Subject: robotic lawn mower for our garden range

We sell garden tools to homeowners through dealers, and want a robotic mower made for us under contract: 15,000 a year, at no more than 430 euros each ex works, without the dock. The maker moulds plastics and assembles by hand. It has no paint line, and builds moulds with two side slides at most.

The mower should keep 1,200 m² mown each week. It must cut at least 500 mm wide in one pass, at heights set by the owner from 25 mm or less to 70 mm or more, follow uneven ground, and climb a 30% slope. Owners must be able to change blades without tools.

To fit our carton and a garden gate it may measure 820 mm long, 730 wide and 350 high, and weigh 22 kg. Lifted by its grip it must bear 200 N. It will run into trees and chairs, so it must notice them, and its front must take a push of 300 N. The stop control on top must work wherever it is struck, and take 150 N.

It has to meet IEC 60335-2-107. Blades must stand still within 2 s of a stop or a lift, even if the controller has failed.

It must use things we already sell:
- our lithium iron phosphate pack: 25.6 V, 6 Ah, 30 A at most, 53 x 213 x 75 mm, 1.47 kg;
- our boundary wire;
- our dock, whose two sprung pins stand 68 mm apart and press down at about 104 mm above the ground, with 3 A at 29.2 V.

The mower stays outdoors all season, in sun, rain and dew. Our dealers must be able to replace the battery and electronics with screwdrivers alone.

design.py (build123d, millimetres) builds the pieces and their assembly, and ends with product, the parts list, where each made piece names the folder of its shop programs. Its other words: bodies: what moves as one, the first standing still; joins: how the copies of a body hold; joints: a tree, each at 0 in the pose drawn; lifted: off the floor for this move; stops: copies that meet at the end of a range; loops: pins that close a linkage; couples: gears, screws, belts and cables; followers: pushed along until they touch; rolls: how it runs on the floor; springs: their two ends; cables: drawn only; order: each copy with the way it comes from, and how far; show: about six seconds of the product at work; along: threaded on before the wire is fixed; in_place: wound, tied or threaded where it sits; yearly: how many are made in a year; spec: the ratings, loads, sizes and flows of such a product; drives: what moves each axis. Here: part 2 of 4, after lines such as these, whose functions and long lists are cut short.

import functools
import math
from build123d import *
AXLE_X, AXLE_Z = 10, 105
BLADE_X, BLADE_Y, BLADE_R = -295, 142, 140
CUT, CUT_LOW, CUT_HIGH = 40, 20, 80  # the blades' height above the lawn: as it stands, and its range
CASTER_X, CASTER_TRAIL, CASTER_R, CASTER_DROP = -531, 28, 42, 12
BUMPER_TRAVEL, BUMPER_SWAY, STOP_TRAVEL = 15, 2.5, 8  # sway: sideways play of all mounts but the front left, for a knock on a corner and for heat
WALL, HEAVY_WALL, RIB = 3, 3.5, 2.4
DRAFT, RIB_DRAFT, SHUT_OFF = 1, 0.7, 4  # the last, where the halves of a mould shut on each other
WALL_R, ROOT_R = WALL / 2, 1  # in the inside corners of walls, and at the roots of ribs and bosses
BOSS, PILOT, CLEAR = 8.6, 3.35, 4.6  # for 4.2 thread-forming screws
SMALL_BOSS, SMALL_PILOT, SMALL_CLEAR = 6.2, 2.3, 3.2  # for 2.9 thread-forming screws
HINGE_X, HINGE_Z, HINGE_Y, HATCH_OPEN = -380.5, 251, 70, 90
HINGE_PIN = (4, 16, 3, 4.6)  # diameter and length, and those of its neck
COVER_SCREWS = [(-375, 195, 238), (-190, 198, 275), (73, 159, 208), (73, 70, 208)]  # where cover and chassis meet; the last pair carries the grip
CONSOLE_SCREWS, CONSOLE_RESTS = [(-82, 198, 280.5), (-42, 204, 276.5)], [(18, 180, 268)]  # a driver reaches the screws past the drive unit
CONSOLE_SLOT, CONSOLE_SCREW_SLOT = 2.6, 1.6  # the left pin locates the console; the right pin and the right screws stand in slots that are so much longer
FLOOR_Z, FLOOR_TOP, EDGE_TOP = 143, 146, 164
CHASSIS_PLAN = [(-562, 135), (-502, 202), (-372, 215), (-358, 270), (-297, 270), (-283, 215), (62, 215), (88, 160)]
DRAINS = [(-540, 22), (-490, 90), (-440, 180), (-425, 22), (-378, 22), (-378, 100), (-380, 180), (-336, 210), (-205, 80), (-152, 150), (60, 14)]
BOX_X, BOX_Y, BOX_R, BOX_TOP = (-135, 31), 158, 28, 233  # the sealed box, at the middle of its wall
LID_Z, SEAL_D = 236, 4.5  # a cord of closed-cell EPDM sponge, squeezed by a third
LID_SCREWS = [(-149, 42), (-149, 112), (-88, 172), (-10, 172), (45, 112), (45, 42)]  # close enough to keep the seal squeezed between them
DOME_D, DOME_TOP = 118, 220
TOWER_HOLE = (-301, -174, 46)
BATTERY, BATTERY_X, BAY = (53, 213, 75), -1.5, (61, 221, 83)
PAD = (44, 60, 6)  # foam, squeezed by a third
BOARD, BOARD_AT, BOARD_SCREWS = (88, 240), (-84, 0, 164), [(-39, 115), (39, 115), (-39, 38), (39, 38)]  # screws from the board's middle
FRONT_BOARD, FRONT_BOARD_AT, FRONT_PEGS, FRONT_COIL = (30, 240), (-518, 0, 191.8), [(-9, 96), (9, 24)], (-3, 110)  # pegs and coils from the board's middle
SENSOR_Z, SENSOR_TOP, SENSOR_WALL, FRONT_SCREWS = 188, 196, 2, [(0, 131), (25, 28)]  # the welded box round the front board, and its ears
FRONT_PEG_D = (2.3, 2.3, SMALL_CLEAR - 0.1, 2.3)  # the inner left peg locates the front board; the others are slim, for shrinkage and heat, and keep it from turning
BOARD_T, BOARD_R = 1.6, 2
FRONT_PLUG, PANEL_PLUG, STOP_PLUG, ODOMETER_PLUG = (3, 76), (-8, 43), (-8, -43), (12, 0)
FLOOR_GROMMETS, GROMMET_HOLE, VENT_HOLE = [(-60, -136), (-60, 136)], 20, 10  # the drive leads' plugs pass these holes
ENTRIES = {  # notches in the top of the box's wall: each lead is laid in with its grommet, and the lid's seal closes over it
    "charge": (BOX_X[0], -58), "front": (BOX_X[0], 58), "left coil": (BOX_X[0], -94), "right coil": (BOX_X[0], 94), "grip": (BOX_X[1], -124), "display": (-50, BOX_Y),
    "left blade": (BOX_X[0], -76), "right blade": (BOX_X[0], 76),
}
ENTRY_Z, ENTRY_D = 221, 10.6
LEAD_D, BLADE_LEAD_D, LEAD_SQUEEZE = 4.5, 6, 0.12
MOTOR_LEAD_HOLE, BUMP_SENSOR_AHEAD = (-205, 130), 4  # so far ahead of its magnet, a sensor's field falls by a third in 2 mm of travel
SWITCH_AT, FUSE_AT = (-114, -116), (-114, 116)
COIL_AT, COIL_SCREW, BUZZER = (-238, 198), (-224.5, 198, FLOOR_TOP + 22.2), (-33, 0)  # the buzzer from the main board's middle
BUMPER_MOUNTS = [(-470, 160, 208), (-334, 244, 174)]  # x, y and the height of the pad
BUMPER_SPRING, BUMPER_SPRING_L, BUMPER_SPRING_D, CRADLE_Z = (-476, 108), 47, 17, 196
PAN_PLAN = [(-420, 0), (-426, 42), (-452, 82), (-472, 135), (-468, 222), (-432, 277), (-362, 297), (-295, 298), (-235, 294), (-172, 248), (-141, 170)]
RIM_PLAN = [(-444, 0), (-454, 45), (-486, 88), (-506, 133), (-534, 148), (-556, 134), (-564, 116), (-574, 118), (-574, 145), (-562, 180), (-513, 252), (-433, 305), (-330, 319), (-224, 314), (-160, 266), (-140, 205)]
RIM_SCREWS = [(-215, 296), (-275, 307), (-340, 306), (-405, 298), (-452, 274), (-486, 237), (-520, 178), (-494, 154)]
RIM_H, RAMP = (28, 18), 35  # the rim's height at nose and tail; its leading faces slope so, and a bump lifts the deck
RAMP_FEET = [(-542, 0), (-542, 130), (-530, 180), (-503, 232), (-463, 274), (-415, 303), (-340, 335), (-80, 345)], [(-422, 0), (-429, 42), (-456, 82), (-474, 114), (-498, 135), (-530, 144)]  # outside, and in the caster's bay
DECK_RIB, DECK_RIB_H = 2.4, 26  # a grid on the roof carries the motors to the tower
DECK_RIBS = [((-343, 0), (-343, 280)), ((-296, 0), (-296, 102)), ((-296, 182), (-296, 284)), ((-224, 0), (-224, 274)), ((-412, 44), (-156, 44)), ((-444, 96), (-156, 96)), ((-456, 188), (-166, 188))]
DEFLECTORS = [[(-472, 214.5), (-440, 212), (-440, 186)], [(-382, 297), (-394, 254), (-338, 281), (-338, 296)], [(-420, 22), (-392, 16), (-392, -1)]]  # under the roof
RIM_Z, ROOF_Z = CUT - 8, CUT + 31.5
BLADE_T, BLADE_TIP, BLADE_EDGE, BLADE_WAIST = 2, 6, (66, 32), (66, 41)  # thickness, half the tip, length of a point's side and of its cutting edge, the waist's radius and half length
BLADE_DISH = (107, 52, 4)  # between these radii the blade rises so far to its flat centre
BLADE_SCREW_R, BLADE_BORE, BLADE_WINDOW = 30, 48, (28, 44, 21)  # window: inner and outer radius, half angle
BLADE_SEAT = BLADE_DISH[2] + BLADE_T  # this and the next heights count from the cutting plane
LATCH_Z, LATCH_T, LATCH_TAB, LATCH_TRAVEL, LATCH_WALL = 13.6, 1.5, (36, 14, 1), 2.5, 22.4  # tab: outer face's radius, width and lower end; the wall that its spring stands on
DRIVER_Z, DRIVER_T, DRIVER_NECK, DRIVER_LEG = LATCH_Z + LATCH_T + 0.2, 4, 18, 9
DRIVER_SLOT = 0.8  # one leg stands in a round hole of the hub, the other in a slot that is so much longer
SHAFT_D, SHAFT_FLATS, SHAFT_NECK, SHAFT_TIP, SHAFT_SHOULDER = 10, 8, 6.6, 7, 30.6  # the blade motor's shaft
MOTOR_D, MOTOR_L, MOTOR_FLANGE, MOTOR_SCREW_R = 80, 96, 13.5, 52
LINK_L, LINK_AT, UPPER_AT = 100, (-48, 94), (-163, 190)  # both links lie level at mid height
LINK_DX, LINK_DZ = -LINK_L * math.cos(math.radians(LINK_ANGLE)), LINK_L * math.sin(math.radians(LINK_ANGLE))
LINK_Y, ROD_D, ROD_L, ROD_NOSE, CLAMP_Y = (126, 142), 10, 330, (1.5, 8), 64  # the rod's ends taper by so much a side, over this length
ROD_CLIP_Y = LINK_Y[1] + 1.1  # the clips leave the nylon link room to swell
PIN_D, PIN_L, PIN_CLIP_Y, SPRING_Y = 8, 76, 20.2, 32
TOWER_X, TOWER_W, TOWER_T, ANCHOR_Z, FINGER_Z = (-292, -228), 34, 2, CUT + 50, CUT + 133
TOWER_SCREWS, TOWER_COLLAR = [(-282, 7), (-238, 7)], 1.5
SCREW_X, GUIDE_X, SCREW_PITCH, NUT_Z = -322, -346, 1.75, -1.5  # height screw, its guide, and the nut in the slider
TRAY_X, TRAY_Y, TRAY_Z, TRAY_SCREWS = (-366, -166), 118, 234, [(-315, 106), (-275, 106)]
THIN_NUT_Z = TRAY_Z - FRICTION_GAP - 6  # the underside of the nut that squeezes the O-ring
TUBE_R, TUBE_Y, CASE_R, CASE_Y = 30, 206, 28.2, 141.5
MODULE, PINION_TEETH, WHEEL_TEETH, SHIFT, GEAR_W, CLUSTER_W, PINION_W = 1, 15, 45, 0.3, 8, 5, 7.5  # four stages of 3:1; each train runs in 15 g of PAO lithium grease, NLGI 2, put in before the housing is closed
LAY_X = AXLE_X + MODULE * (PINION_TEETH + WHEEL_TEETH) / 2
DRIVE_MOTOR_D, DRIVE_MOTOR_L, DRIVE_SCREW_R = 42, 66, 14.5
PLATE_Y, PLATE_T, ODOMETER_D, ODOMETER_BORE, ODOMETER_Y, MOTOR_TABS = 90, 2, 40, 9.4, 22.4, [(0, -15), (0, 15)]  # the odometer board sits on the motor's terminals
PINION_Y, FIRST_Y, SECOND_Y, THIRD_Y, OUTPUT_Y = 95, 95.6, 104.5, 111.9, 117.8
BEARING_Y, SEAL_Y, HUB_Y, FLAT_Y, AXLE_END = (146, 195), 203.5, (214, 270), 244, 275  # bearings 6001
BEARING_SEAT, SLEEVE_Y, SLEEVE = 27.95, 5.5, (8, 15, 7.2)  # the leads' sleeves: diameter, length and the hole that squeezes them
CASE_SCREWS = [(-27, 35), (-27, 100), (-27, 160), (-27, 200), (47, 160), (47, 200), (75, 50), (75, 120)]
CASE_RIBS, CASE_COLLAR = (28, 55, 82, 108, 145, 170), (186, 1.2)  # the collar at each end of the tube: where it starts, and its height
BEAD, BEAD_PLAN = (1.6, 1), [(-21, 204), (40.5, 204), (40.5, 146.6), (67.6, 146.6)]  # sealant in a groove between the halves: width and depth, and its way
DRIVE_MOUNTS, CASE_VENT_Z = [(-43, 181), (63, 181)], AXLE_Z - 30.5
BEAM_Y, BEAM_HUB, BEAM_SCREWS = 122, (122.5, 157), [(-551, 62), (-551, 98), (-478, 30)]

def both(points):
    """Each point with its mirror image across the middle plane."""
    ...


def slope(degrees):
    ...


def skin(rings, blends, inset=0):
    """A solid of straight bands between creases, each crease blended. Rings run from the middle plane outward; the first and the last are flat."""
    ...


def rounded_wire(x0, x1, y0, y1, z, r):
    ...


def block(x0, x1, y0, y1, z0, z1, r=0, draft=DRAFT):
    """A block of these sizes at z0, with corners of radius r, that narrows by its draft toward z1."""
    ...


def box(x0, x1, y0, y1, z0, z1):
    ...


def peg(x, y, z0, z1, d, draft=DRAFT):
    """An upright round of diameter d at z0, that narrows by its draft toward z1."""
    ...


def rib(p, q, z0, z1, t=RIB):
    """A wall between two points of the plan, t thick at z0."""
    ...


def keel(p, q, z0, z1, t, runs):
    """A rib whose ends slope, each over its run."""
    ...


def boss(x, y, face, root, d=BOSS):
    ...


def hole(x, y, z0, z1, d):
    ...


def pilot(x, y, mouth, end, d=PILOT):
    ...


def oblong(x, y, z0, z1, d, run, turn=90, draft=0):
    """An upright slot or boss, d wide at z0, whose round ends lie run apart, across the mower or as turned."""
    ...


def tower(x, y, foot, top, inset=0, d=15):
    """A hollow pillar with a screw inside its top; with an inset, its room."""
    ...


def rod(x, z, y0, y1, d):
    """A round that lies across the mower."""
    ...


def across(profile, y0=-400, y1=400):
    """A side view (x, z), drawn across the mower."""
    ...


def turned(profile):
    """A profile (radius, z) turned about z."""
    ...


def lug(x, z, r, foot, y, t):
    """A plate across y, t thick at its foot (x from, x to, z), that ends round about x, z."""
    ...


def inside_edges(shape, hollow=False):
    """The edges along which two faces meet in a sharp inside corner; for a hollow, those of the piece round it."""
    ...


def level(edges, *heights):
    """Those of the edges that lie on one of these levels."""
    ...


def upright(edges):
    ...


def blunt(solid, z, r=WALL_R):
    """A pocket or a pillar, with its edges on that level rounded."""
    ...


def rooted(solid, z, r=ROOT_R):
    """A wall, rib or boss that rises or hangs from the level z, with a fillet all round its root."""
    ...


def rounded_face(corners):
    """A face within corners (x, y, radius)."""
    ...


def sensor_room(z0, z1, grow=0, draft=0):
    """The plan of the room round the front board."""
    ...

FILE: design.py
def make_sensor_tray():
    """Its origin lies under the middle of the board. The coils hang in two wells, and the lead leaves downward through a sleeve."""
    t, high, seat = SENSOR_WALL, SENSOR_TOP - SENSOR_Z, FRONT_BOARD_AT[2] - SENSOR_Z
    with BuildPart() as part:
        add(sensor_room(high, 0, t, DRAFT))
        add([peg(x, y, 1, seat - 19, 19.6) for x, y in both([FRONT_COIL])] + [peg(*FRONT_PLUG, 1, -10, SLEEVE[2] + 2 * t + 0.4)])
        for (x, y), (root_x, root_y) in zip(both(FRONT_SCREWS), both([(0, FRONT_BOARD[1] / 2), (FRONT_BOARD[0] / 2, FRONT_SCREWS[1][1])])):
            add(block(min(x, root_x) - 5, max(x, root_x) + 5, min(y, root_y) - 5, max(y, root_y) + 5, 0, t, 4, 0))  # ears
        add([sensor_room(high, t, 0, DRAFT)] + [peg(x, y, t, seat - 19 + t, 15.6) for x, y in both([FRONT_COIL])], mode=Mode.SUBTRACT)
        add([boss(x, y, seat, 1, 5) + peg(x, y, seat, high - 1, d) for (x, y), d in zip(both(FRONT_PEGS), FRONT_PEG_D)])
        fillet(level(inside_edges(part.part), 0, t, seat - 19 + t), 0.4 * t)
        add([peg(*FRONT_PLUG, -10, t, SLEEVE[2] + 0.1, 0.5)] + [hole(x, y, -1, t + 1, SMALL_CLEAR) for x, y in both(FRONT_SCREWS)], mode=Mode.SUBTRACT)
    return part.part


def make_sensor_cover():
    """Its underside lies on z = 0; a lip centres it for welding, and four stubs hold the board down."""
    with BuildPart() as part:
        add([sensor_room(0, SENSOR_WALL, SENSOR_WALL), sensor_room(0, -1.2, -0.1) - sensor_room(1, -2, -1.3)])
        add([hole(x, y, 0, FRONT_BOARD_AT[2] + BOARD_T - SENSOR_TOP, 6) - hole(x, y, 0, -4, SMALL_CLEAR + 0.2) for x, y in both(FRONT_PEGS)])
    return part.part


def make_odometer_board():
    with BuildPart() as part:
        with BuildSketch():
            Circle(ODOMETER_D / 2)
            Circle(ODOMETER_BORE / 2, mode=Mode.SUBTRACT)
            with Locations(*MOTOR_TABS):
                Circle(1.6, mode=Mode.SUBTRACT)
        extrude(amount=BOARD_T)
    return part.part


# ---- Chassis, lid and tray

def box_wall(z0, z1, t, centre=0):
    """A wall all round the sealed box, t thick at z0, so far outside the middle of the box's own wall."""
    (x0, x1), outer, inner = BOX_X, centre + t / 2, centre - t / 2
    return block(x0 - outer, x1 + outer, -BOX_Y - outer, BOX_Y + outer, z0, z1, BOX_R + outer, 0.5) - block(x0 - inner, x1 + inner, -BOX_Y - inner, BOX_Y + inner, z0, z1, BOX_R + inner, -0.5)


def on_board(at, screws):
    return [(at[0] + x, y, at[2]) for x, y in both(screws)]


def entry_way(name):
    """The way in which a lead enters the box."""
    x, y = ENTRIES[name]
    return (0, -1, 0) if y == BOX_Y else (1 if x == BOX_X[0] else -1, 0, 0)


def entry_place(name):
    """Its z points into the box, and its y up."""
    way = Vector(entry_way(name))
    return Location(Plane((*ENTRIES[name], ENTRY_Z), x_dir=Vector(0, 0, 1).cross(way), z_dir=way))


def entry_notch(t, grow=0):
    r, high = ENTRY_D / 2 + grow, BOX_TOP - ENTRY_Z
    top = r + high * slope(3)
    sides = Wire.make_polygon([(r, 0, -t / 2), (top, high, -t / 2), (-top, high, -t / 2), (-r, 0, -t / 2)], close=False)
    return Solid.extrude(Face(Wire([*sides.edges(), Edge.make_three_point_arc((-r, 0, -t / 2), (0, -r, -t / 2), (r, 0, -t / 2))])), (0, 0, t))


FRONT_POSTS = on_board((FRONT_BOARD_AT[0], 0, SENSOR_Z), FRONT_SCREWS)


def chassis_hollows(inset=0):
    """Domes, towers, posts and pads; with an inset (1 for the whole wall), the rooms that open under them."""
    foot, (spring_x, spring_y), t = FLOOR_Z - bool(inset), BUMPER_SPRING, inset * WALL
    domes = [blunt(peg(BLADE_X, y, foot, DOME_TOP - t, DOME_D - 2 * t, 2), DOME_TOP - t, WALL_R + WALL - t) for y in (-BLADE_Y, BLADE_Y)]
    pillars = [(*place, 15) for place in both(COVER_SCREWS + CONSOLE_SCREWS + CONSOLE_RESTS)] + [(x, y, z - 13, 13) for x, y, z in both([(x, y, LID_Z) for x, y in LID_SCREWS]) + FRONT_POSTS]
    towers = [tower(x, y, FLOOR_Z, z, inset * 2.5, d) for x, y, z, d in pillars]
    tops = [(x - 14, x + BUMPER_TRAVEL + 14, y - 16, y + 16, z) for x, y, z in BUMPER_MOUNTS] + [(spring_x - 6, spring_x + BUMPER_SPRING_L + 14, spring_y - 14, spring_y + 14, CRADLE_Z)]
    pads = [blunt(block(x0 + t, x1 - t, side * (y0 + t), side * (y1 - t), z - t, foot, 7 - t, -DRAFT), z - t, ROOT_R) for side in (-1, 1) for x0, x1, y0, y1, z in tops]
    return domes + towers + pads


def make_chassis():
    plan = CHASSIS_PLAN + [(x, -y) for x, y in CHASSIS_PLAN[::-1]]
    (bay_l, bay_w, _), (spring_x, spring_y) = BAY, BUMPER_SPRING
    lid_posts, board_posts = both([(x, y, LID_Z) for x, y in LID_SCREWS]), on_board(BOARD_AT, BOARD_SCREWS)
    with BuildPart() as part:
        outline = rounded_face([(x, y, 12) for x, y in plan]).moved(Location((0, 0, FLOOR_Z)))
        extrude(outline, EDGE_TOP - FLOOR_Z, taper=DRAFT)
        extrude(Face(outline.outer_wire().offset_2d(-HEAVY_WALL)).moved(Location((0, 0, WALL))), EDGE_TOP - FLOOR_Z, dir=(0, 0, 1), taper=-DRAFT, mode=Mode.SUBTRACT)
        fillet(inside_edges(part.part), WALL_R)
        add(rooted(box_wall(FLOOR_TOP - 1, BOX_TOP, 4.3), FLOOR_TOP, WALL_R) - [entry_notch(6).moved(entry_place(name)) for name in ENTRIES])
        ribs = [((-559, 44), (BOX_X[0], 44 + 12)), ((-500, 198), (-400, 52)), ((-400, 208), (-400, 52)), ((-400, 160), (-345, 150)), ((-330, 266), (-320, 190)), ((-262, 185), (-262, 213)), ((-170, 213), (-170, 54))]
        stand = lambda solids, r=ROOT_R: add([rooted(solid, FLOOR_TOP, r) for solid in solids])
        stand([rib((p[0], side * p[1]), (q[0], side * q[1]), FLOOR_TOP - 1, EDGE_TOP - 2) for p, q in ribs for side in (-1, 1)] + [rib((x, -48), (x, 48), FLOOR_TOP - 1, EDGE_TOP - 2) for x in (-400, -450)])
        stand([rib((BATTERY_X - bay_l / 2 - 1.5, -bay_w / 2 - 3), (BATTERY_X - bay_l / 2 - 1.5, bay_w / 2 + 3), FLOOR_TOP - 1, 197, 3.2)] + [rib((BATTERY_X - bay_l / 2 - 2, y), (BOX_X[1], y), FLOOR_TOP - 1, 196, 3.2) for y in (-bay_w / 2 - 1.5, bay_w / 2 + 1.5)])  # the battery's bay
        stand([lug(*UPPER_AT, 11, (UPPER_AT[0] - 12, BOX_X[0], FLOOR_TOP - 1), y, 4.4) for y in (-17.5, 17.5)])  # cheeks for the upper link
        stand(chassis_hollows())
        add([rooted(boss(x, y, z, z - 14), z - 13) for x, y, z in lid_posts] + [rooted(boss(x, y, z, z - 14, SMALL_BOSS), z - 13) for x, y, z in FRONT_POSTS] + [rooted(boss(x, y, TRAY_Z, DOME_TOP - 1), DOME_TOP) for x, y in both(TRAY_SCREWS)])
        stand([boss(x, y, z, FLOOR_TOP - 1, SMALL_BOSS) for x, y, z in board_posts] + [boss(x, y, FLOOR_Z + 18, FLOOR_TOP - 1) for x, y in both(DRIVE_MOUNTS + BEAM_SCREWS)])
        stand([boss(GUIDE_X, 0, FINGER_Z - 19, FLOOR_TOP - 1, 14)] + [boss(x, y, FLOOR_TOP + 12, FLOOR_TOP - 1, 17) for x, y in both([COIL_AT])] + [boss(x, y, z, FLOOR_TOP - 1) for x, y, z in both([COIL_SCREW])])
        stand([peg(x, y, FLOOR_TOP - 1, FLOOR_Z + 9, 48) for x, y in both([MOTOR_LEAD_HOLE])])  # collars for the blade motors' leads
        add([peg(x, y, z - 1, z + 5, 3) for x, y, z in both(CONSOLE_RESTS)])  # pins that locate the console
        for y in (-spring_y, spring_y):  # cradles for the bumper's springs
            end = spring_x + BUMPER_SPRING_L
            add([block(end - 0.15, end + 3.2, y - 11, y + 11, CRADLE_Z - 1, CRADLE_Z + BUMPER_SPRING_D - 1, draft=0.5)] + [rooted(keel((spring_x + 2, y + side), (end + 11, y + side), CRADLE_Z - 1, CRADLE_Z + 14, RIB, (6, 8)), CRADLE_Z, 0.8) for side in (-10.8, 10.8)])
        add(chassis_hollows(1), mode=Mode.SUBTRACT)
        add([block(TOWER_HOLE[0], TOWER_HOLE[1], -TOWER_HOLE[2], TOWER_HOLE[2], FLOOR_Z - 1, FLOOR_TOP + 0.5, 6, 0), hole(CASTER_X, 0, FLOOR_Z - 1, FLOOR_TOP + 1, 20.4), hole(SCREW_X, 0, FLOOR_Z - 1, FLOOR_TOP + 1, 12.3), hole(GUIDE_X, 0, FLOOR_TOP, EDGE_TOP, 8.1), rod(*UPPER_AT, -25, 25, PIN_D + 0.2)], mode=Mode.SUBTRACT)
        add([hole(x, y, FLOOR_Z - 1, FLOOR_TOP + 1, GROMMET_HOLE) for x, y in FLOOR_GROMMETS] + [peg(x, y, FLOOR_TOP, EDGE_TOP, 12.2, -RIB_DRAFT) for x, y in both([COIL_AT])] + [pilot(x, y, z + 1, FLOOR_TOP) for x, y, z in both([COIL_SCREW])], mode=Mode.SUBTRACT)
        flare = turned([(0, -1), (23, -1), (20.7, 1.2), (20, 3), (20.2, 6), (20.8, 8), (22.4, 10), (0, 10)])
        add([flare.moved(Location((x, y, FLOOR_Z))) for x, y in both([MOTOR_LEAD_HOLE])], mode=Mode.SUBTRACT)
        add([hole(BLADE_X + dx, y + dy, DOME_TOP - 4, DOME_TOP + 1, 10) for y in (-BLADE_Y, BLADE_Y) for k in range(8) for dx, dy in [turned_by((24, 0), 45 * k)]], mode=Mode.SUBTRACT)  # the motors' warm air leaves here
        add([block(x - BOSS / 2 - 0.05, x + BUMPER_TRAVEL + BOSS / 2 + 0.05, y - BOSS / 2 - play, y + BOSS / 2 + play, z - 4, z + 1, BOSS / 2, 0) for (x, y, z), play in zip(both(BUMPER_MOUNTS), (0.25, *[BUMPER_SWAY] * 3))], mode=Mode.SUBTRACT)
        add([hole(x, y, FLOOR_Z - 1, FLOOR_TOP + 1, 6) for x, y in both(DRAINS)], mode=Mode.SUBTRACT)
        add([hole(x, -y, z - 5, z + 1, CLEAR) for x, y, z in CONSOLE_SCREWS] + [oblong(x, y, z - 5, z + 1, CLEAR, CONSOLE_SCREW_SLOT) for x, y, z in CONSOLE_SCREWS], mode=Mode.SUBTRACT)
        add([hole(x, y, z - 5, z + 1, CLEAR) for x, y, z in both(COVER_SCREWS)] + [pilot(x, y, z + 1, z - 14) for x, y, z in lid_posts] + [pilot(x, y, z + 1, z - 14, SMALL_PILOT) for x, y, z in FRONT_POSTS + board_posts], mode=Mode.SUBTRACT)
        add([pilot(x, y, TRAY_Z + 1, DOME_TOP - 0.5) for x, y in both(TRAY_SCREWS)] + [pilot(x, y, FLOOR_Z - 1, FLOOR_Z + 15.5) for x, y in both(DRIVE_MOUNTS + BEAM_SCREWS)], mode=Mode.SUBTRACT)
    return part.part


def lid_ear(x, y, z0, z1, inset=0, draft=0):
    """The plan of an ear, from its screw to the lid's edge."""
    (x0, x1), r = BOX_X, 7.5 - inset
    return block(x - r - 10 * (x > x1), x + r + 10 * (x < x0), y - r - 10 * (y > BOX_Y), y + r + 10 * (y < -BOX_Y), z0, z1, r - 1.5, draft)


def make_lid():
    (x0, x1), top, groove, t = BOX_X, LID_Z + WALL, 3.8, 2.2
    plan = lambda out, z0, z1: block(x0 - out, x1 + out, -BOX_Y - out, BOX_Y + out, z0, z1, BOX_R + out, 0)
    with BuildPart() as part:
        add([lid_ear(x, y, LID_Z, LID_Z - 7, 0, 0.5) + lid_ear(x, y, LID_Z, top) - blunt(lid_ear(x, y, LID_Z, LID_Z - 8, t, -0.5), LID_Z, ROOT_R) for x, y in both(LID_SCREWS)])  # a skirt ties each ear to the groove's wall
        add(plan(groove, LID_Z - 8, LID_Z), mode=Mode.SUBTRACT)
        with BuildPart() as plate:
            add([plan(groove + t / 2, LID_Z, top)] + [box_wall(LID_Z, LID_Z - 7, t, side * groove) for side in (-1, 1)])  # the seal's groove
            fillet(inside_edges(plate.part), ROOT_R)
        add([rooted(rib((at, -100), (at, 100), LID_Z + 1, FLOOR_TOP + BAY[2]), LID_Z) for at in (BATTERY_X - 16, BATTERY_X, BATTERY_X + 16)] + [rooted(rib((x0 + 4, at), (BATTERY_X - 16, at), LID_Z + 1, LID_Z - 6), LID_Z) for at in (-40, 40)])
        fillet([edge for edge in upright(inside_edges(part.part)) if not x0 < (edge @ 0.5).X < x1 or abs((edge @ 0.5).Y) > BOX_Y], ROOT_R)  # where the ears meet the wall
        add(hole(BOARD_AT[0] + BUZZER[0], BUZZER[1], LID_Z - 1, top + 1, VENT_HOLE), mode=Mode.SUBTRACT)  # the vent lies over the buzzer
        add([hole(px, py, LID_Z - 1, top + 1, CLEAR) for px, py in both(LID_SCREWS)], mode=Mode.SUBTRACT)
        add([box(px - w / 2, px + w / 2, py - l / 2, py + l / 2, LID_Z - 1, top + 1) for (px, py), w, l in ((SWITCH_AT, 22, 28.7), (FUSE_AT, 12, 26))], mode=Mode.SUBTRACT)
    return part.part


def make_lid_seal():
    (x0, x1), tight = BOX_X, 0.45  # it clings to the groove's inner wall
    with BuildPart() as part:
        path = rounded_wire(x0 + tight, x1 - tight, tight - BOX_Y, BOX_Y - tight, 0, BOX_R - tight)
        with BuildSketch(Plane(path @ 0, z_dir=path % 0)):
            Circle(SEAL_D / 2)
        sweep(path=path)
    return part.part


def entry_grommet(lead):
    """Its lead lies along z. It is threaded on before the plug is crimped, so it has no slit."""
    with BuildPart() as part:
        add([entry_notch(WALL, 0.3)] + [peg(0, 0, way * WALL / 2, way * (WALL / 2 + 2), ENTRY_D + 4, 10) for way in (-1, 1)])
        add(hole(0, 0, -5, 5, lead * (1 - LEAD_SQUEEZE)), mode=Mode.SUBTRACT)
    return part.part


def make_harness_grommet():
    return entry_grommet(BLADE_LEAD_D)


def make_lid_grommet():
    return entry_grommet(LEAD_D)


def make_lead_grommet():
    """Its flange lies on z = 0. It too is threaded on its lead before the plug is crimped."""
    r = GROMMET_HOLE / 2
    with BuildPart() as part:
        add(turned([(0, 2.5), (r + 2, 2.5), (r + 3, 1.5), (r + 3, 0), (r + 0.3, 0), (r + 0.3, -WALL), (r + 0.9, -WALL), (r + 0.9, -WALL - 0.6), (r - 0.6, -WALL - 3), (0, -WALL - 3)]))
        add(hole(0, 0, -7, 3, LEAD_D * (1 - LEAD_SQUEEZE)), mode=Mode.SUBTRACT)
    return part.part


def make_battery_pad():
    with BuildPart() as part:
        with BuildSketch():
            RectangleRounded(*PAD[:2], 4)
        extrude(amount=PAD[2])
    return part.part


def about_hinge(profile, y0, y1):
    return across([(HINGE_X + x, HINGE_Z + z) for x, z in profile], y0, y1)


def hinge_seat(y0, y1):
    """The room for a hinge pin's neck, and the slit that frees the spring jaw ahead of it."""
    r = HINGE_PIN[2] / 2
    return about_hinge([(-r, r), (r, r), (r, 0), (-0.3, -1), (3, -13.5), (1.8, -13.5), (-r, 0)], y0, y1) + rod(HINGE_X, HINGE_Z, y0, y1, 2 * r)


def hinge_arm(y):
    foot, r = TRAY_Z - HINGE_Z, HINGE_PIN[2] / 2
    arm = about_hinge([(-3.4, 4), (-3.5, 0), (0.6, foot), (36, foot), (36, foot + 4), (4, 3), (2.6, 4)], y - 3, y + 3) & block(-400, -330, y - 2.1, y + 2.1, TRAY_Z, HINGE_Z + 6, draft=RIB_DRAFT)
    return arm - hinge_seat(y - 4, y + 4) - about_hinge([(0.6 - r, 1), (r, 1), (r + 0.2, 4.5), (-2.4, 4.5), (0.6 - r, r + 0.4)], y - 4, y + 4)  # the jaw's barb stands 0.6 over the neck


def make_hatch_tray():
    (x0, x1), top = TRAY_X, TRAY_Z + WALL
    with BuildPart() as part:
        add(block(x0, x1, -TRAY_Y, TRAY_Y, TRAY_Z, top + 7, 14))
        add(block(x0 + 2.6, x1 - 2.6, -TRAY_Y + 2.6, TRAY_Y - 2.6, top, top + 8, 11.4, -DRAFT), mode=Mode.SUBTRACT)
        fillet(inside_edges(part.part), WALL_R)
        add([rooted(rib((x, -TRAY_Y + 2), (x, TRAY_Y - 2), top - 1, top + high, 2.8), top) for x, high in ((-352, 14), (-290, 14), (-228, 6))] + [hinge_arm(y) for y in (-HINGE_Y, HINGE_Y)])
        add(rooted(boss(GUIDE_X, 0, FINGER_Z + 14 + CUT_HIGH - CUT, TRAY_Z + 1, 14), TRAY_Z))
        add([hole(GUIDE_X, 0, 220, top - 1, 8.1), hole(SCREW_X, 0, TRAY_Z - 1, top + 1, 12.3)] + [hole(x, y, TRAY_Z - 1, top + 1, CLEAR) for x, y in both(TRAY_SCREWS)], mode=Mode.SUBTRACT)
    return part.part


def make_hatch_pin():
    """Its neck snaps into the tray's arm, which so keeps it from wandering."""
    d, length, neck, width = HINGE_PIN
    near, far = (length - width) / 2, (length + width) / 2
    return revolved([(0, 0), (d / 2, 0), (d / 2, near), (neck / 2, near), (neck / 2, far), (d / 2, far), (d / 2, length - 0.5), (d / 2 - 0.5, length), (0, length)])


def hexagon(across_flats, z0, z1, draft=0):
    sizes = ((across_flats, z0), (across_flats - 2 * (z1 - z0) * slope(draft), z1))
    return Solid.make_loft([Wire.make_polygon([Vector(size / math.sqrt(3), 0, z).rotate(Axis.Z, 60 * k) for k in range(6)]) for size, z in sizes], ruled=True)


def make_height_knob():
    """Its underside lies in the plane of the bolt's bearing face."""
    with BuildPart() as part:
        add(peg(0, 0, 0, 18, 50, 2))
        fillet(part.edges().sort_by(Axis.Z)[-1], 3)
        with PolarLocations(27.5, 12):
            Cone(4, 4.8, 20, align=(Align.CENTER, Align.CENTER, Align.MIN), mode=Mode.SUBTRACT)  # flutes
        add(peg(0, 0, -1, 15, 43, 2) - peg(0, 0, 16, 0, 25.4), mode=Mode.SUBTRACT)
        fillet(level(inside_edges(part.part), 15), WALL_R)
        add([peg(0, 0, 19, 10.2, 18, 3), make_height_bolt(), turned([(0, -1), (10.6, -1), (10.4, 1.4), (0, 1.4)])], mode=Mode.SUBTRACT)  # it is moulded over the head of an M12 bolt
    return part.part


def slider_nut(d=12):
    return nut(d, 18, 10.8).moved(Location((0, 0, NUT_Z)))


def make_height_slider():
    """Its origin lies on the screw's axis, in the face that carries the tower's fingers."""
    guide = GUIDE_X - SCREW_X
    top = THIN_NUT_Z - FINGER_Z - (CUT_HIGH - CUT)  # at the highest cut the hub stops on the thin nut, in line with the screw, and the guide's eye stays clear
    with BuildPart() as part:
        add([block(-9, 9, -23, 23, -3.5, 0, 2), peg(0, 0, -3.5, top, 25.6), rib((guide + 5, 0), (-11, 0), 1, top, 4), peg(guide, 0, 1, top, 14.4, RIB_DRAFT)])
        add([slider_nut(0), hole(0, 0, -4, top + 1, 12.6), peg(guide, 0, 0, top + 1, 8.25, -RIB_DRAFT)], mode=Mode.SUBTRACT)  # it is moulded round an M12 nut
    return part.part


# ---- Deck, links and blades

DECK_PIVOT = (LINK_AT[0] + LINK_DX, LINK_AT[1] + LINK_DZ)
TOWER_PIVOT = (UPPER_AT[0] + LINK_DX, UPPER_AT[1] + LINK_DZ)
MOTOR_SCREWS = [(BLADE_X + MOTOR_SCREW_R * math.cos(math.radians(a)), BLADE_Y + MOTOR_SCREW_R * math.sin(math.radians(a))) for a in (45, 135, 225, 315)]


def drawn_in(plan, by, z):
    """A half outline that runs from the nose to the tail, moved inward and set at the height z."""
    points = [Vector(x, y, z) for x, y in plan]
    ways = [Vector(0, 1, 0)] + [((b - p).normalized() + (p - a).normalized()).normalized() for a, p, b in zip(points, points[1:], points[2:])] + [(points[-1] - points[-2]).normalized()]
    return [p + Vector(way.Y, -way.X, 0) * by for p, way in zip(points, ways)]


@functools.cache
def pan_form(inset=0):
    return skin([drawn_in(PAN_PLAN, 0, RIM_Z), drawn_in(PAN_PLAN, 1, ROOF_Z - 11), drawn_in(PAN_PLAN, 10, ROOF_Z)], (5,), inset) if not inset else skin([drawn_in(PAN_PLAN, -0.2, RIM_Z - 6), drawn_in(PAN_PLAN, 1, ROOF_Z - 11), drawn_in(PAN_PLAN, 10, ROOF_Z)], (5,), inset)


def make_deck():
    seat, top = RIM_Z + 6, ROOF_Z + DECK_RIB_H
    with BuildPart() as room:
        add(pan_form(WALL))
        add([rib((p[0], side * p[1]), (q[0], side * q[1]), ROOF_Z, CUT + 12, 3) for points in DEFLECTORS for p, q in zip(points, points[1:]) for side in (-1, 1)], mode=Mode.SUBTRACT)
        add([peg(x, y, ROOF_Z, CUT + 12, 3.4, RIB_DRAFT) for points in DEFLECTORS for x, y in both(points[1:-1])], mode=Mode.SUBTRACT)  # their round elbows
        fillet([edge for edge in inside_edges(room.part, hollow=True) if (edge @ 0.5).Z > CUT], ROOT_R)
    with BuildPart() as grid:
        lines = [[(p[0], -q[1]), q] if not p[1] else [p, q] for p, q in DECK_RIBS]
        runs = [[0.5 if abs(math.dist((x, abs(y)), (BLADE_X, BLADE_Y)) - MOTOR_D / 2) < 2 else 50 for x, y in ends] for ends in lines]  # a rib meets a motor's collar at its full height
        add([keel(*ends, ROOF_Z - 1, top, DECK_RIB, run) for ends, run in zip(lines, runs)])
        mirror(about=Plane.XZ)
        fillet(inside_edges(grid.part), ROOT_R)
        roots = [rooted(rib(*ends, ROOF_Z - 1, top, DECK_RIB), ROOF_Z) & keel(*ends, ROOF_Z - 1, top, 3 * DECK_RIB, run) for ends, run in zip(lines, runs)]
        add(roots + [root.mirror(Plane.XZ) for root, (p, _) in zip(roots, DECK_RIBS) if p[1]])
        for y in (-BLADE_Y, BLADE_Y):  # room for each motor's flange and lead
            add([block(BLADE_X - 44, BLADE_X + 44, y - 44, y + 44, ROOF_Z + MOTOR_FLANGE - 0.5, top + 1, draft=-DRAFT), block(BLADE_X + 50, BLADE_X + 90, y - 14, y + 6, top - 9, top + 1, draft=-60)], mode=Mode.SUBTRACT)
    with BuildPart() as part:
        add(pan_form())
        for x, y in both(RIM_SCREWS):
            centre = (BLADE_X, math.copysign(BLADE_Y, y))
            add([peg(x, y, seat, seat + 11, SMALL_BOSS + 0.3, RIB_DRAFT), rib((x, y), ((x + centre[0]) / 2, (y + centre[1]) / 2), seat, ROOF_Z - 17)])
        fillet(upright(inside_edges(part.part)), ROOT_R)
        add([lug(*DECK_PIVOT, 9.5, (DECK_PIVOT[0] - 30, DECK_PIVOT[0] + 10.2, RIM_Z + WALL), y, 4.4) for y in (2 - LINK_Y[0], LINK_Y[0] - 2)])
        fillet([edge for edge in inside_edges(part.part) if abs((edge @ 0.5).Y) < LINK_Y[0] + 1 and (edge @ 0.5).Z > seat], ROOT_R)
        add(grid.part)
        stand = lambda solids: add([rooted(solid, ROOF_Z) for solid in solids])
        for y in (-BLADE_Y, BLADE_Y):  # a collar that locates each motor, and ribs from it through its screws' bosses
            stand([peg(BLADE_X, y, ROOF_Z - 1, ROOF_Z + MOTOR_FLANGE - 0.5, MOTOR_D + 6.6)])
            cell = box(BLADE_X - 60, BLADE_X + 60, y - 46, y + 46, ROOF_Z, top)  # they end in the grid
            add([rooted(rib((BLADE_X, y), (BLADE_X + dx, y + dy), ROOF_Z - 1, ROOF_Z + MOTOR_FLANGE - 1), ROOF_Z) & cell for a in range(45, 360, 90) for dx, dy in [turned_by((70, 0), a)]])
        stand([rib((TOWER_X[0] - 4, y), (TOWER_X[1] + 4, y), ROOF_Z - 1, ROOF_Z + 10, DECK_RIB) for y in (-TOWER_W / 2 - 4, TOWER_W / 2 + 4)])  # a socket for the tower's foot
        stand([boss(x, y, ROOF_Z + MOTOR_FLANGE, ROOF_Z - 1) for x, y in both(MOTOR_SCREWS)])
        add([room.part, box(-500, -100, -330, 330, 0, RIM_Z + WALL)], mode=Mode.SUBTRACT)
        add([blunt(peg(BLADE_X, y, ROOF_Z, ROOF_Z + MOTOR_FLANGE, MOTOR_D + 0.3, -DRAFT), ROOF_Z, ROOT_R) + hole(BLADE_X, y, ROOF_Z - 5, ROOF_Z + 1, DRIVER_NECK + 6) for y in (-BLADE_Y, BLADE_Y)] + [rod(*DECK_PIVOT, -130, 130, ROD_D + 0.2)], mode=Mode.SUBTRACT)
        add([pilot(x, y, ROOF_Z + MOTOR_FLANGE + 1, ROOF_Z - 1.2) for x, y in both(MOTOR_SCREWS)] + [pilot(x, y, seat - 1, seat + 9, SMALL_PILOT) for x, y in both(RIM_SCREWS)] + [hole(x, y, ROOF_Z - 5, ROOF_Z + 1, CLEAR) for x, y in both(TOWER_SCREWS)], mode=Mode.SUBTRACT)
    return part.part


def over_ramps(inset=0):
    """All that lies above the rim's underside, or above its floor."""
    outside, bay = [skin([[p - Vector(rise / slope(RAMP), 0, 0) for p in drawn_in(foot, inset * 0.8, RIM_Z + inset * 0.6 + rise)] for rise in (-4, RIM_H[0] + 4)], ()) for foot in RAMP_FEET]
    return outside - (bay & box(RAMP_FEET[1][-1][0] + 1, 0, -400, 400, 0, 100)) - box(-700, 0, -400, 400, 0, RIM_Z + inset)


def make_deck_rim():
    (nose, tail), top = [RIM_Z + high for high in RIM_H], RIM_Z + RIM_H[0]
    with BuildPart() as part:
        add(skin([drawn_in(RIM_PLAN, 0, RIM_Z - 1), drawn_in(RIM_PLAN, 0.5, top)], ()) & over_ramps())
        room = (skin([drawn_in(RIM_PLAN, 3.3, RIM_Z), drawn_in(RIM_PLAN, 2.8, top + 1)], ()) & over_ramps(WALL)).solid()
        add(room.fillet(WALL_R, [edge for edge in room.edges() if (edge @ 0.5).Z < top and (edge @ 0.5).X < RIM_PLAN[-2][0]]), mode=Mode.SUBTRACT)
        add([rooted(peg(x, y, RIM_Z + 1, RIM_Z + 6, 11), RIM_Z + WALL) for x, y in both(RIM_SCREWS)])
        add(skin([drawn_in(PAN_PLAN, WALL, z) for z in (RIM_Z - 1, top + 2)], ()), mode=Mode.SUBTRACT)
        add([block(-165, -100, -212, 212, RIM_Z - 2, top + 3, 0, -DRAFT), across([(-440, nose), (-340, tail), (-100, tail), (-100, top + 5), (-440, top + 5)])], mode=Mode.SUBTRACT)
        add([peg(x, y, RIM_Z - 1, RIM_Z + 3.4, 6.8) + hole(x, y, RIM_Z, RIM_Z + 7, SMALL_CLEAR) for x, y in both(RIM_SCREWS)], mode=Mode.SUBTRACT)
    return part.part


def tower_cheek():
    """One cheek of the tower above its bend, as corners (x, z, radius)."""
    (x0, x1), (x, z), foot = TOWER_X, TOWER_PIVOT, ROOF_Z + 2 * TOWER_T
    return [(x1, foot, 0), (x1, foot + 30, 8), (x + 11, z + 11, 8), (SCREW_X - 12, FINGER_Z + 16, 5), (SCREW_X - 12, FINGER_Z, 2), (x0, FINGER_Z, 5), (x0, foot, 0)]


def make_deck_tower():
    (x0, x1), inner, t = TOWER_X, TOWER_W / 2, TOWER_T
    with BuildPart() as part:
        with BuildSketch(Plane.YZ.offset(x0)):
            with Locations((0, ROOF_Z + 10)):
                RectangleRounded(TOWER_W + 2 * t, 20, 2 * t)
                RectangleRounded(TOWER_W, 20 - 2 * t, t, mode=Mode.SUBTRACT)
            with Locations((0, ROOF_Z + 2 * t + 20)):
                Rectangle(60, 40, mode=Mode.SUBTRACT)
        extrude(amount=x1 - x0)
        for y in (inner + t, -inner):
            extrude(Plane.XZ.offset(-y) * rounded_face(tower_cheek()), t)
        add([hole(x, y, ROOF_Z + 1, ROOF_Z + t + TOWER_COLLAR, PILOT + t) for x, y in both(TOWER_SCREWS)])  # collars lengthen the screws' threads
        add([rod(TOWER_PIVOT[0], z, -30, 30, PIN_D + 0.2) for z in (TOWER_PIVOT[1], ANCHOR_Z)] + [hole(x, y, ROOF_Z - 1, ROOF_Z + 5, PILOT) for x, y in both(TOWER_SCREWS)], mode=Mode.SUBTRACT)
    return part.part

def make_lower_link():
    """Lying level, with the chassis' pivot at the origin and the deck's toward -x."""
    (inner, outer), web, eye = LINK_Y, (-80, -24), ROD_D + 6.6
    with BuildPart() as part:
        add(box(web[0] + 1, web[1] - 1, -inner - 1, inner + 1, -1.5, 1.5))
        for side in (-1, 1):
            eyes = [rod(x, 0, side * 120, side * 150, eye) for x in (-LINK_L, 0)]
            for way in (-1, 1):
                arm = block(-LINK_L, 0, side * 120, side * 150, 0, way * eye / 2 * 0.98, draft=0) - [block(x0, x1, side * (inner + 3), side * (outer - 3), way * 9, way * 1.5) for x0, x1 in ((-101, -67), (-64.5, -35.5), (-33, 1))]
                add((arm + eyes) & block(-LINK_L - 12, 12, side * inner, side * outer, 0, way * 9))
        add([rib((x, -inner - 1), (x, inner + 1), 0, way * 7, 2.8) for x in (web[0] + 1.4, web[1] - 1.4) for way in (-1, 1)])
        corners = inside_edges(part.part)
        fillet(level(corners, -1.5, 1.5) + upright(corners), ROOT_R)
        add([rooted(rib((web[0] + 2, side * a), (web[1] - 2, side * b), 0, -6), -1.5) for a, b in ((78, 100), (122, 104)) for side in (-1, 1)])
        add([rooted(rib((web[1] - 8, side * (CLAMP_Y - 12)), (web[1] - 8, side * (CLAMP_Y + 12)), 0, -8, 2.8), -1.5) for side in (-1, 1)])  # a pad ahead of each saddle
        add([rod(x, 0, -outer - 1, outer + 1, ROD_D + 0.2) for x in (-LINK_L, 0)], mode=Mode.SUBTRACT)
    return part.part


def make_upper_link():
    """Its pivots lie along z, at the origin and toward -x."""
    with BuildPart() as part:
        add(box(-LINK_L, 0, -6, 6, -1.5, 1.5))
        for way in (-1, 1):
            add([rib((-LINK_L, y), (0, y), 0, way * 9, 2.8) for y in (-5.9, 5.9)] + [peg(x, 0, 0, way * 15, 15.6) for x in (-LINK_L, 0)])
        fillet(inside_edges(part.part), WALL_R)
        add([peg(x, 0, 0, way * 16, PIN_D + 0.25, -RIB_DRAFT) for x in (-LINK_L, 0) for way in (-1, 1)], mode=Mode.SUBTRACT)
    return part.part


def pin_profile(d, length, grooves, nose=(0.8, 0.8)):
    """A chamfered pin from z = 0, with grooves (middle, width, diameter)."""
    cuts = [p for at, w, bottom in sorted(grooves) for p in ((d / 2, at - w / 2), (bottom / 2, at - w / 2), (bottom / 2, at + w / 2), (d / 2, at + w / 2))]
    return [(0, 0), (d / 2 - nose[0], 0), (d / 2, nose[1]), *cuts, (d / 2, length - nose[1]), (d / 2 - nose[0], length), (0, length)]


ROD_GROOVES = [(ROD_L / 2 + side * (ROD_CLIP_Y + 0.5), 1.1, 8) for side in (-1, 1)]  # for E-clips DIN 6799 8
PIN_GROOVES = [(PIN_L / 2 + side * y, w, d) for side in (-1, 1) for y, w, d in ((PIN_CLIP_Y + 0.35, 0.8, 6), (SPRING_Y, 2, 6))]  # for E-clips DIN 6799 6, and the springs' hooks


def revolved(profile):
    with BuildPart() as part:
        with BuildSketch(Plane.XZ):
            Polygon(*profile, align=None)
        revolve(axis=Axis.Z)
    return part.part


def make_cross_rod():
    return revolved(pin_profile(ROD_D, ROD_L, ROD_GROOVES, ROD_NOSE))


def make_link_pin():
    return revolved(pin_profile(PIN_D, PIN_L, PIN_GROOVES))


CLAMP_SCREWS = [(LINK_AT[0] + dx, CLAMP_Y) for dx in (-11, 11)]


def make_rod_clamp():
    x, z = LINK_AT
    with BuildPart() as part:
        for y in (-CLAMP_Y, CLAMP_Y):
            add([block(x - 16.5, x + 16.5, y - 8, y + 8, z, z - 3.5, 3), rod(x, z, y - 7.5, y + 7.5, ROD_D + 7) & block(x - 12, x + 12, y - 7.5, y + 7.5, z, z - 10)])
        add(block(x + 12.5, x + 16, -CLAMP_Y + 6, CLAMP_Y - 6, z, z - 11, 0, RIB_DRAFT))  # the bar between the two saddles
        add(rib((x + 15, 0), (x + 23, 0), z, z - 8))  # finger tab
        add([rod(x, z, -80, 80, ROD_D)] + [hole(px, py, z - 5, z + 1, SMALL_CLEAR) for px, py in both(CLAMP_SCREWS)], mode=Mode.SUBTRACT)
    return part.part


def turned_by(point, degrees):
    p = Vector(*point[:2]).rotate(Axis.Z, degrees)
    return (p.X, p.Y, *point[2:])


def blade_outline():
    """Three points, with a shallow waist between them, as corners (x, y, radius)."""
    tip = math.sqrt(BLADE_R**2 - BLADE_TIP**2)
    heel = (tip - BLADE_EDGE[0] * math.cos(math.radians(30)), BLADE_TIP + BLADE_EDGE[0] / 2)
    waist = turned_by((BLADE_WAIST[0], -BLADE_WAIST[1]), 60)
    half = [(tip, BLADE_TIP, 1), (*heel, 3), (*waist, 6)]
    return [turned_by(p, 120 * k) for k in range(3) for p in [(x, -y, r) for x, y, r in half[::-1]] + half]


def blade_window(turn):
    inner, outer, half = BLADE_WINDOW
    return [turned_by((r, 0, corner), turn + a) for r, a, corner in ((inner, -half, 2), (outer, -half, 2), (outer + 1, 0, 20), (outer, half, 2), (inner, half, 2), (inner + 0.6, 0, 12))]


def blade_edges():
    """Each cutting edge, on the flat of a point, with the steel on its left."""
    corners = [Vector(x, y) for x, y, _ in blade_outline()]
    end = lambda tip, heel: corners[tip] + (corners[heel] - corners[tip]).normalized() * BLADE_EDGE[1]
    edges = [(end(k + 1, k), corners[k + 1]) for k in range(1, len(corners), 6)] + [(corners[k], end(k, k + 1)) for k in range(3, len(corners), 6)]
    return [((p.X, p.Y), (q.X, q.Y)) for p, q in edges]


BLADE_BEVEL, BLADE_LAND, BLADE_HOLE = 25, 0.3, 4.3


def blade_face(lift=0):
    """The blade's underside, as (radius, height)."""
    outer, inner, rise = BLADE_DISH
    return [(0, rise + lift), (inner, rise + lift), (outer, lift), (BLADE_R + 10, lift)]


def make_blade():
    with BuildPart() as part:
        extrude(rounded_face(blade_outline()), BLADE_SEAT)
        add(turned(blade_face() + blade_face(BLADE_T)[::-1]), mode=Mode.INTERSECT)
        add([hole(0, 0, -1, 9, BLADE_BORE)] + [hole(x, 0, -1, 9, BLADE_HOLE) for x in (-BLADE_SCREW_R, BLADE_SCREW_R)], mode=Mode.SUBTRACT)
        for turn in (90, 270):
            extrude(rounded_face(blade_window(turn)), 9, mode=Mode.SUBTRACT)
        for p, q in blade_edges():  # both sides of each point are ground, so that one blade serves either way of turning
            bevel = across([(-1, BLADE_LAND - slope(BLADE_BEVEL)), (6, BLADE_LAND + 6 * slope(BLADE_BEVEL)), (-1, 6)], -4, math.dist(p, q) + 4)
            add(bevel.moved(Location((*q, 0), (0, 0, math.degrees(math.atan2(q[1] - p[1], q[0] - p[0])) + 90))), mode=Mode.SUBTRACT)
    return part.part


def driver_bore(z0, z1):
    return flatted(SHAFT_D + 0.06, SHAFT_FLATS / 2 + 0.03, z0, z1, (-1, 1))


def driver_outline():
    half = [(BLADE_SCREW_R + 6.5, 6, 5), (10, 13.5, 10), (-10, 13.5, 10), (-BLADE_SCREW_R - 6.5, 6, 5)]
    return half + [(x, -y, r) for x, y, r in half[::-1]]


def make_blade_driver(tapped=True):
    """It slides onto the shaft's flats, and the blade is screwed to its legs. Like hub and latch, it has its origin in the cutting plane."""
    with BuildPart() as part:
        extrude(rounded_face(driver_outline()).moved(Location((0, 0, DRIVER_Z))), DRIVER_T)
        add([hole(0, 0, DRIVER_Z, SHAFT_SHOULDER - 0.1, DRIVER_NECK)] + [hole(x, 0, BLADE_SEAT, DRIVER_Z, DRIVER_LEG) for x in (-BLADE_SCREW_R, BLADE_SCREW_R)])
        add([driver_bore(0, 40)] + [hole(x, 0, 0, 40, 3.3) for x in (-BLADE_SCREW_R, BLADE_SCREW_R)], mode=Mode.SUBTRACT)
        if tapped:
            add([hole(x, 0, 0, BLADE_SEAT + 9, 4) for x in (-BLADE_SCREW_R, BLADE_SCREW_R)], mode=Mode.SUBTRACT)
    return part.part


def latch_outline(end):
    """A hook that passes the shaft and catches in its groove from the far side, so that spinning draws it tighter; it runs out to that y."""
    half, jaw, pass_by = LATCH_TAB[1] / 2, -SHAFT_NECK / 2 - 0.05, SHAFT_D / 2 + 0.5
    return [(-half, end, 0), (-half, 19, 2), (pass_by, 15, 2), (pass_by, jaw, 0.8), (-5, jaw, 1), (-5, -9.5, 2), (11, -9.5, 3), (11, 20, 3), (half, 26, 3), (half, end, 0)]


def make_blade_latch():
    (outer, width, foot), t = LATCH_TAB, LATCH_T
    with BuildPart() as part:
        extrude(rounded_face(latch_outline(outer - 2 * t)).moved(Location((0, 0, LATCH_Z))), t)
        with BuildSketch(Plane.YZ):  # the bend, and the tab that stands in the blade's window
            with Locations((outer - 2 * t, LATCH_Z - t)):
                Circle(2 * t)
                Circle(t, mode=Mode.SUBTRACT)
                Rectangle(2 * t, 2 * t, align=Align.MIN, mode=Mode.INTERSECT)
            with Locations((outer - t, foot)):
                Rectangle(t, LATCH_Z - t - foot, align=Align.MIN)
        extrude(amount=width / 2, both=True)
    return part.part


def make_blade_hub():
    """It centres the blade on the driver's legs, and houses the two latches and their springs."""
    (outer, width, _), r, seat = LATCH_TAB, BLADE_BORE / 2, BLADE_SEAT
    face, floor, top, ledge, fit = seat - 3.5, seat - 1.1, seat + 2, LATCH_Z - 0.1, DRIVER_LEG + 0.06
    with BuildPart() as part:
        add(turned([(0, face), (4.5, face), (5, face + 0.5), (6, face + 0.5), (6.5, face), (r - 1.5, face), (r - 0.3, face + 1.4), (r - 0.25, seat), (48, seat), (47.9, top + 3), (46.1, top + 3), (46, top), (r - 2.4, top), (r - 2.6, floor), (0, floor)]))
        for side in (-1, 1):
            add([rib((side * 12.3, -LATCH_WALL - 1), (side * 12.3, LATCH_WALL + 1), floor - 1, DRIVER_Z), rib((side * 8, -LATCH_WALL + 1), (side * 8, LATCH_WALL - 1), floor - 1, ledge, 2)])  # a rail and a ledge for each latch
            add([rib((-12.3, side * (LATCH_WALL - 1.15)), (12.3, side * (LATCH_WALL - 1.15)), floor - 1, ledge)] + [rib((x, side * (LATCH_WALL - 1)), (x, side * 31), seat + 1, ledge, 2) for x in (-3.3, 3.3)])  # its spring's trough
            add(box(-width / 2 - 0.2, width / 2 + 0.2, side * (outer - LATCH_T - LATCH_TRAVEL), side * outer, seat - 1, top + 1), mode=Mode.SUBTRACT)
        corners = inside_edges(part.part)
        fillet(level(corners, floor) + [level(corners, top).sort_by(SortBy.LENGTH)[-1]], 0.8)  # the well's floor and the rim
        add([hole(-BLADE_SCREW_R, 0, seat - 1, top + 1, fit), oblong(BLADE_SCREW_R, 0, seat - 1, top + 1, fit, DRIVER_SLOT, 0)], mode=Mode.SUBTRACT)
        add([peg(-BLADE_SCREW_R, 0, top - 0.6, top + 0.1, fit, -30), oblong(BLADE_SCREW_R, 0, top - 0.6, top + 0.1, fit, DRIVER_SLOT, 0, -30)], mode=Mode.SUBTRACT)  # lead-ins for the legs
        add(turned([(r - 0.3, face + 1.4), (r + 9, face + 1.4), (r + 9, seat), (r - 0.25, seat)]), mode=Mode.SUBTRACT)  # the blade's seat
        add([peg(*turned_by((r - 0.9, 0), a), seat, face + 1.5, 1.9) for a in range(30, 360, 60)])  # crush ribs leave the blade no play
    return part.part


# ---- Drive unit and wheels; pieces that turn are built along z, from their inner end

def barrel(x, r, y0, y1, way, draft=DRAFT):
    """Half of a round across the mower, below (way -1) or above (way 1) the axle, with draft on its ends."""
    return rod(x, AXLE_Z, y0, y1, 2 * r) & block(x - r - 5, x + r + 5, y0, y1, AXLE_Z, AXLE_Z + way * (r + 1), draft=draft)


def case_room(way, inset=WALL):
    return barrel(AXLE_X, TUBE_R - inset, -TUBE_Y + inset * 1.3, TUBE_Y - inset * 1.3, way) + barrel(LAY_X, CASE_R - inset, -CASE_Y + inset, CASE_Y - inset, way)


def lead_ways(d, length):
    return [Solid.make_cylinder(d / 2, length, Plane((-15, y, AXLE_Z), z_dir=(-1, 0, 0))) for y in (-SLEEVE_Y, SLEEVE_Y)]


def bead_room():
    """The groove in the lower flange, and its rings round the bearing carriers and the leads' sleeves."""
    (width, deep), (x, y) = BEAD, BEAD_PLAN[0]
    plan = [(px, py, 2) for px, py in BEAD_PLAN]
    way = rounded_face(plan + [(px, -py, r) for px, py, r in plan[::-1]]).moved(Location((0, 0, AXLE_Z))).outer_wire()
    band = Solid.extrude(Face(way.offset_2d(width / 2), [way.offset_2d(-width / 2)]), (0, 0, -deep))
    carriers = [rod(AXLE_X, AXLE_Z, side * y - width / 2, side * y + width / 2, 36 + 2 * deep) for side in (-1, 1)]
    return band + carriers + [Solid.make_cylinder(SLEEVE[2] / 2 + deep, width, Plane((x - width / 2, at, AXLE_Z), z_dir=(1, 0, 0))) for at in (-SLEEVE_Y, SLEEVE_Y)]


def make_case_sealant():
    with BuildPart() as part:
        add(bead_room())
        add([rod(AXLE_X, AXLE_Z, -TUBE_Y, TUBE_Y, 35.94), *lead_ways(SLEEVE[0], 20)], mode=Mode.SUBTRACT)
    return part.part


def case_barrels():
    """The lower half's two barrels, blended into each other and into its flange."""
    flange = box(-40, 90, -TUBE_Y - 9, TUBE_Y + 9, AXLE_Z - WALL, AXLE_Z)
    with BuildPart() as barrels:
        add([flange, barrel(AXLE_X, TUBE_R, -TUBE_Y - 5, TUBE_Y + 5, -1), barrel(LAY_X, CASE_R, -CASE_Y, CASE_Y, -1)])
        fillet(inside_edges(barrels.part), WALL_R)
        add(flange, mode=Mode.SUBTRACT)
        add(block(-40, 90, 0.2 - TUBE_Y, TUBE_Y - 0.2, AXLE_Z, AXLE_Z - TUBE_R - 1), mode=Mode.INTERSECT)
    return barrels.part


def case_hoop(y):
    """A rib round the lower half, on a foot that lies just inside the tube."""
    with BuildPart() as hoop:
        add([barrel(AXLE_X, TUBE_R - 0.1, y - 3.5, y + 3.5, -1), barrel(AXLE_X, TUBE_R + 3, y - 1.4, y + 1.4, -1, 0.5)])
        fillet(inside_edges(hoop.part), ROOT_R)
    return hoop.part


def case_half(way, outside):
    """What the two halves share; outside: what this half adds to it."""
    far = AXLE_Z + way * 32
    wall = lambda x0, x1, y0, y1: block(x0, x1, y0, y1, AXLE_Z, far, draft=-0.5)
    with BuildPart() as room:
        add(case_room(way))
        for s in (-1, 1):
            add(wall(-25, 75, s * 44, s * 46.2) - rod(AXLE_X, AXLE_Z, s * 40, s * 50, DRIVE_MOTOR_D + 0.4), mode=Mode.SUBTRACT)  # the motor's cradle
            add(wall(-25, 75, s * (PLATE_Y - 3.9), s * (PLATE_Y - 0.3)) - rod(AXLE_X, AXLE_Z, s * 80, s * 95, DRIVE_MOTOR_D + 1), mode=Mode.SUBTRACT)  # groove for the motor plate
            add(wall(-25, 75, s * (PLATE_Y + 2.3), s * (PLATE_Y + 4.4)) - [rod(x, AXLE_Z, s * 88, s * 98, 45) for x in (AXLE_X, LAY_X)], mode=Mode.SUBTRACT)
            add([wall(-25, 45, s * y, s * (y + 2.6)) for y in (BEARING_Y[0] + 3, BEARING_Y[1] + 1)] + [wall(LAY_X - 1.4, LAY_X + 1.4, s * (THIRD_Y + CLUSTER_W + PINION_W + 0.3), s * CASE_Y)], mode=Mode.SUBTRACT)
        fillet([edge for edge in inside_edges(room.part, hollow=True) - level(room.edges(), AXLE_Z) if not PLATE_Y - 1 < abs((edge @ 0.5).Y) < PLATE_Y + PLATE_T + 1], ROOT_R)  # the plate's groove stays square
    with BuildPart() as part:
        plan = [(-33, TUBE_Y, 4), (53, TUBE_Y, 4), (53, 150, 6), (81, 150, 8)]
        extrude(rounded_face(plan + [(x, -y, r) for x, y, r in plan[::-1]]).moved(Location((0, 0, AXLE_Z))), WALL, dir=(0, 0, way))
        add(case_barrels() if way < 0 else case_barrels().mirror(Plane.XY.offset(AXLE_Z)))
        add([barrel(LAY_X, 6.5, -CASE_Y - 3.5, CASE_Y + 3.5, way), block(-32.5, -18, -12, 12, AXLE_Z, AXLE_Z + way * 6.2, 2)])
        add(outside)
        add(room.part, mode=Mode.SUBTRACT)
        for s in (-1, 1):
            add([rod(AXLE_X, AXLE_Z, s * 145, s * 160, 33), rod(AXLE_X, AXLE_Z, s * 190, s * 210, 36), rod(LAY_X, AXLE_Z, s * (PLATE_Y - 2.7), s * (PLATE_Y + 52.7), 6)], mode=Mode.SUBTRACT)
        add([*lead_ways(SLEEVE[2], 20), bead_room()], mode=Mode.SUBTRACT)
        add([block(x - 3, 90, y - 5, y + 5, AXLE_Z - 4, AXLE_Z + 4, 4.5, 0) for x, y, _ in both(COVER_SCREWS[-1:])], mode=Mode.SUBTRACT)  # a driver reaches the grip's screws through these notches
    return part.part


def make_lower_case():
    x, z = LINK_AT
    ribs = [case_hoop(side * y) for y in CASE_RIBS for side in (-1, 1)]
    start, high = CASE_COLLAR
    for y0, y1 in ((start, TUBE_Y - 0.2), (0.2 - TUBE_Y, -start)):  # a collar at each end, with three short ribs along it
        ribs.append(barrel(AXLE_X, TUBE_R + high, y0, y1, -1))
        ribs += [rib((AXLE_X + dx, y0 + 1), (AXLE_X + dx, y1 - 1), AXLE_Z - 10, AXLE_Z - 40, 2.8) & rod(AXLE_X, AXLE_Z, y0, y1, 2 * TUBE_R + 6) for dx in (-14, 0, 14)]
    with BuildPart() as outside:
        add(block(x - 17, -30, 50, LINK_Y[0] - 0.4, AXLE_Z, AXLE_Z - WALL, 3, 0))
        plate = across([(x - 12, AXLE_Z), (x - 12, z - 9), (x + 12, z - 11), (AXLE_X, AXLE_Z - 33), (AXLE_X + 10, AXLE_Z - 30), (AXLE_X + 10, AXLE_Z)], 110, 130) & block(-80, 40, LINK_Y[0] - 4.6, LINK_Y[0] - 0.4, AXLE_Z, 70, draft=RIB_DRAFT)
        add([plate, rooted(plate, AXLE_Z - WALL, WALL_R) & box(-80, 40, 110, LINK_Y[0] - 2, 70, AXLE_Z)])  # side plate; the link runs close past its outer face
        add([rooted(post, AXLE_Z - WALL) for post in [boss(px, py, z, AXLE_Z - 1, SMALL_BOSS) for px, py in CLAMP_SCREWS] + [rib((x - 9, CLAMP_Y), (x + 9, CLAMP_Y), AXLE_Z - 1, z, 3.6)]])
        add([rod(x, z, 40, 130, ROD_D), block(x - 5, x + 5, 110, 130, z, 70, draft=-DRAFT)], mode=Mode.SUBTRACT)
        mirror(about=Plane.XZ)
    with BuildPart() as part:
        add(case_half(-1, [*ribs, *outside.solids(), peg(AXLE_X, 0, AXLE_Z - 20, AXLE_Z - 34, 22)]))
        add([peg(AXLE_X, 0, AXLE_Z - 35, CASE_VENT_Z, 15), hole(AXLE_X, 0, AXLE_Z - 32, AXLE_Z - 26, VENT_HOLE), peg(AXLE_X, 0, CASE_VENT_Z + WALL, AXLE_Z - 24, 14, -DRAFT)], mode=Mode.SUBTRACT)  # the vent's seat
        add([hole(px, py, AXLE_Z - 4, AXLE_Z + 1, CLEAR) for px, py in both(CASE_SCREWS)] + [pilot(px, py, z - 1, AXLE_Z - 1.5, SMALL_PILOT) for px, py in both(CLAMP_SCREWS)], mode=Mode.SUBTRACT)
    return part.part


def make_upper_case():
    ears = [block(min(x - 10, 40), max(x + 10, -20), y - 11, y + 11, AXLE_Z, AXLE_Z + WALL, 8, 0) for x, y in both(DRIVE_MOUNTS)]
    posts = [boss(x, y, AXLE_Z + 17, AXLE_Z + 1) for x, y in both(CASE_SCREWS)] + [tower(x, y, AXLE_Z + 1, FLOOR_Z) for x, y in both(DRIVE_MOUNTS)]
    with BuildPart() as part:
        add(case_half(1, ears + [rooted(post, AXLE_Z + WALL) for post in posts]))
        add([tower(x, y, AXLE_Z, FLOOR_Z, 2.5) + hole(x, y, FLOOR_Z - 5, FLOOR_Z + 1, CLEAR) for x, y in both(DRIVE_MOUNTS)] + [pilot(x, y, AXLE_Z - 1, AXLE_Z + 15) for x, y in both(CASE_SCREWS)], mode=Mode.SUBTRACT)
    return part.part


DRIVE_SCREWS = [turned_by((DRIVE_SCREW_R, 0), a) for a in (45, 135, 225, 315)]
LAY_SEAT = 5.92  # the lay shaft is pressed into the plate for handling, and the case seats both its ends


def plate_outline():
    """The motor plate follows both barrels of the case."""
    lay = LAY_X - AXLE_X
    half = [(-26, 9, 8), (-11, 25.4, 12), (10, 25.4, 12), (lay / 2 + 2, 18.5, 2), (lay - 6, 23.6, 6), (lay + 10, 23.6, 10), (lay + 24.2, 8.5, 8)]
    return half + [(x, -y, r) for x, y, r in half[::-1]]


def make_motor_plate():
    with BuildPart() as part:
        extrude(rounded_face(plate_outline()), PLATE_T)
        add([hole(0, 0, -1, 3, 13.1), hole(LAY_X - AXLE_X, 0, -1, 3, LAY_SEAT)] + [hole(x, y, -1, 3, 4.5) for x, y in DRIVE_SCREWS], mode=Mode.SUBTRACT)
    return part.part
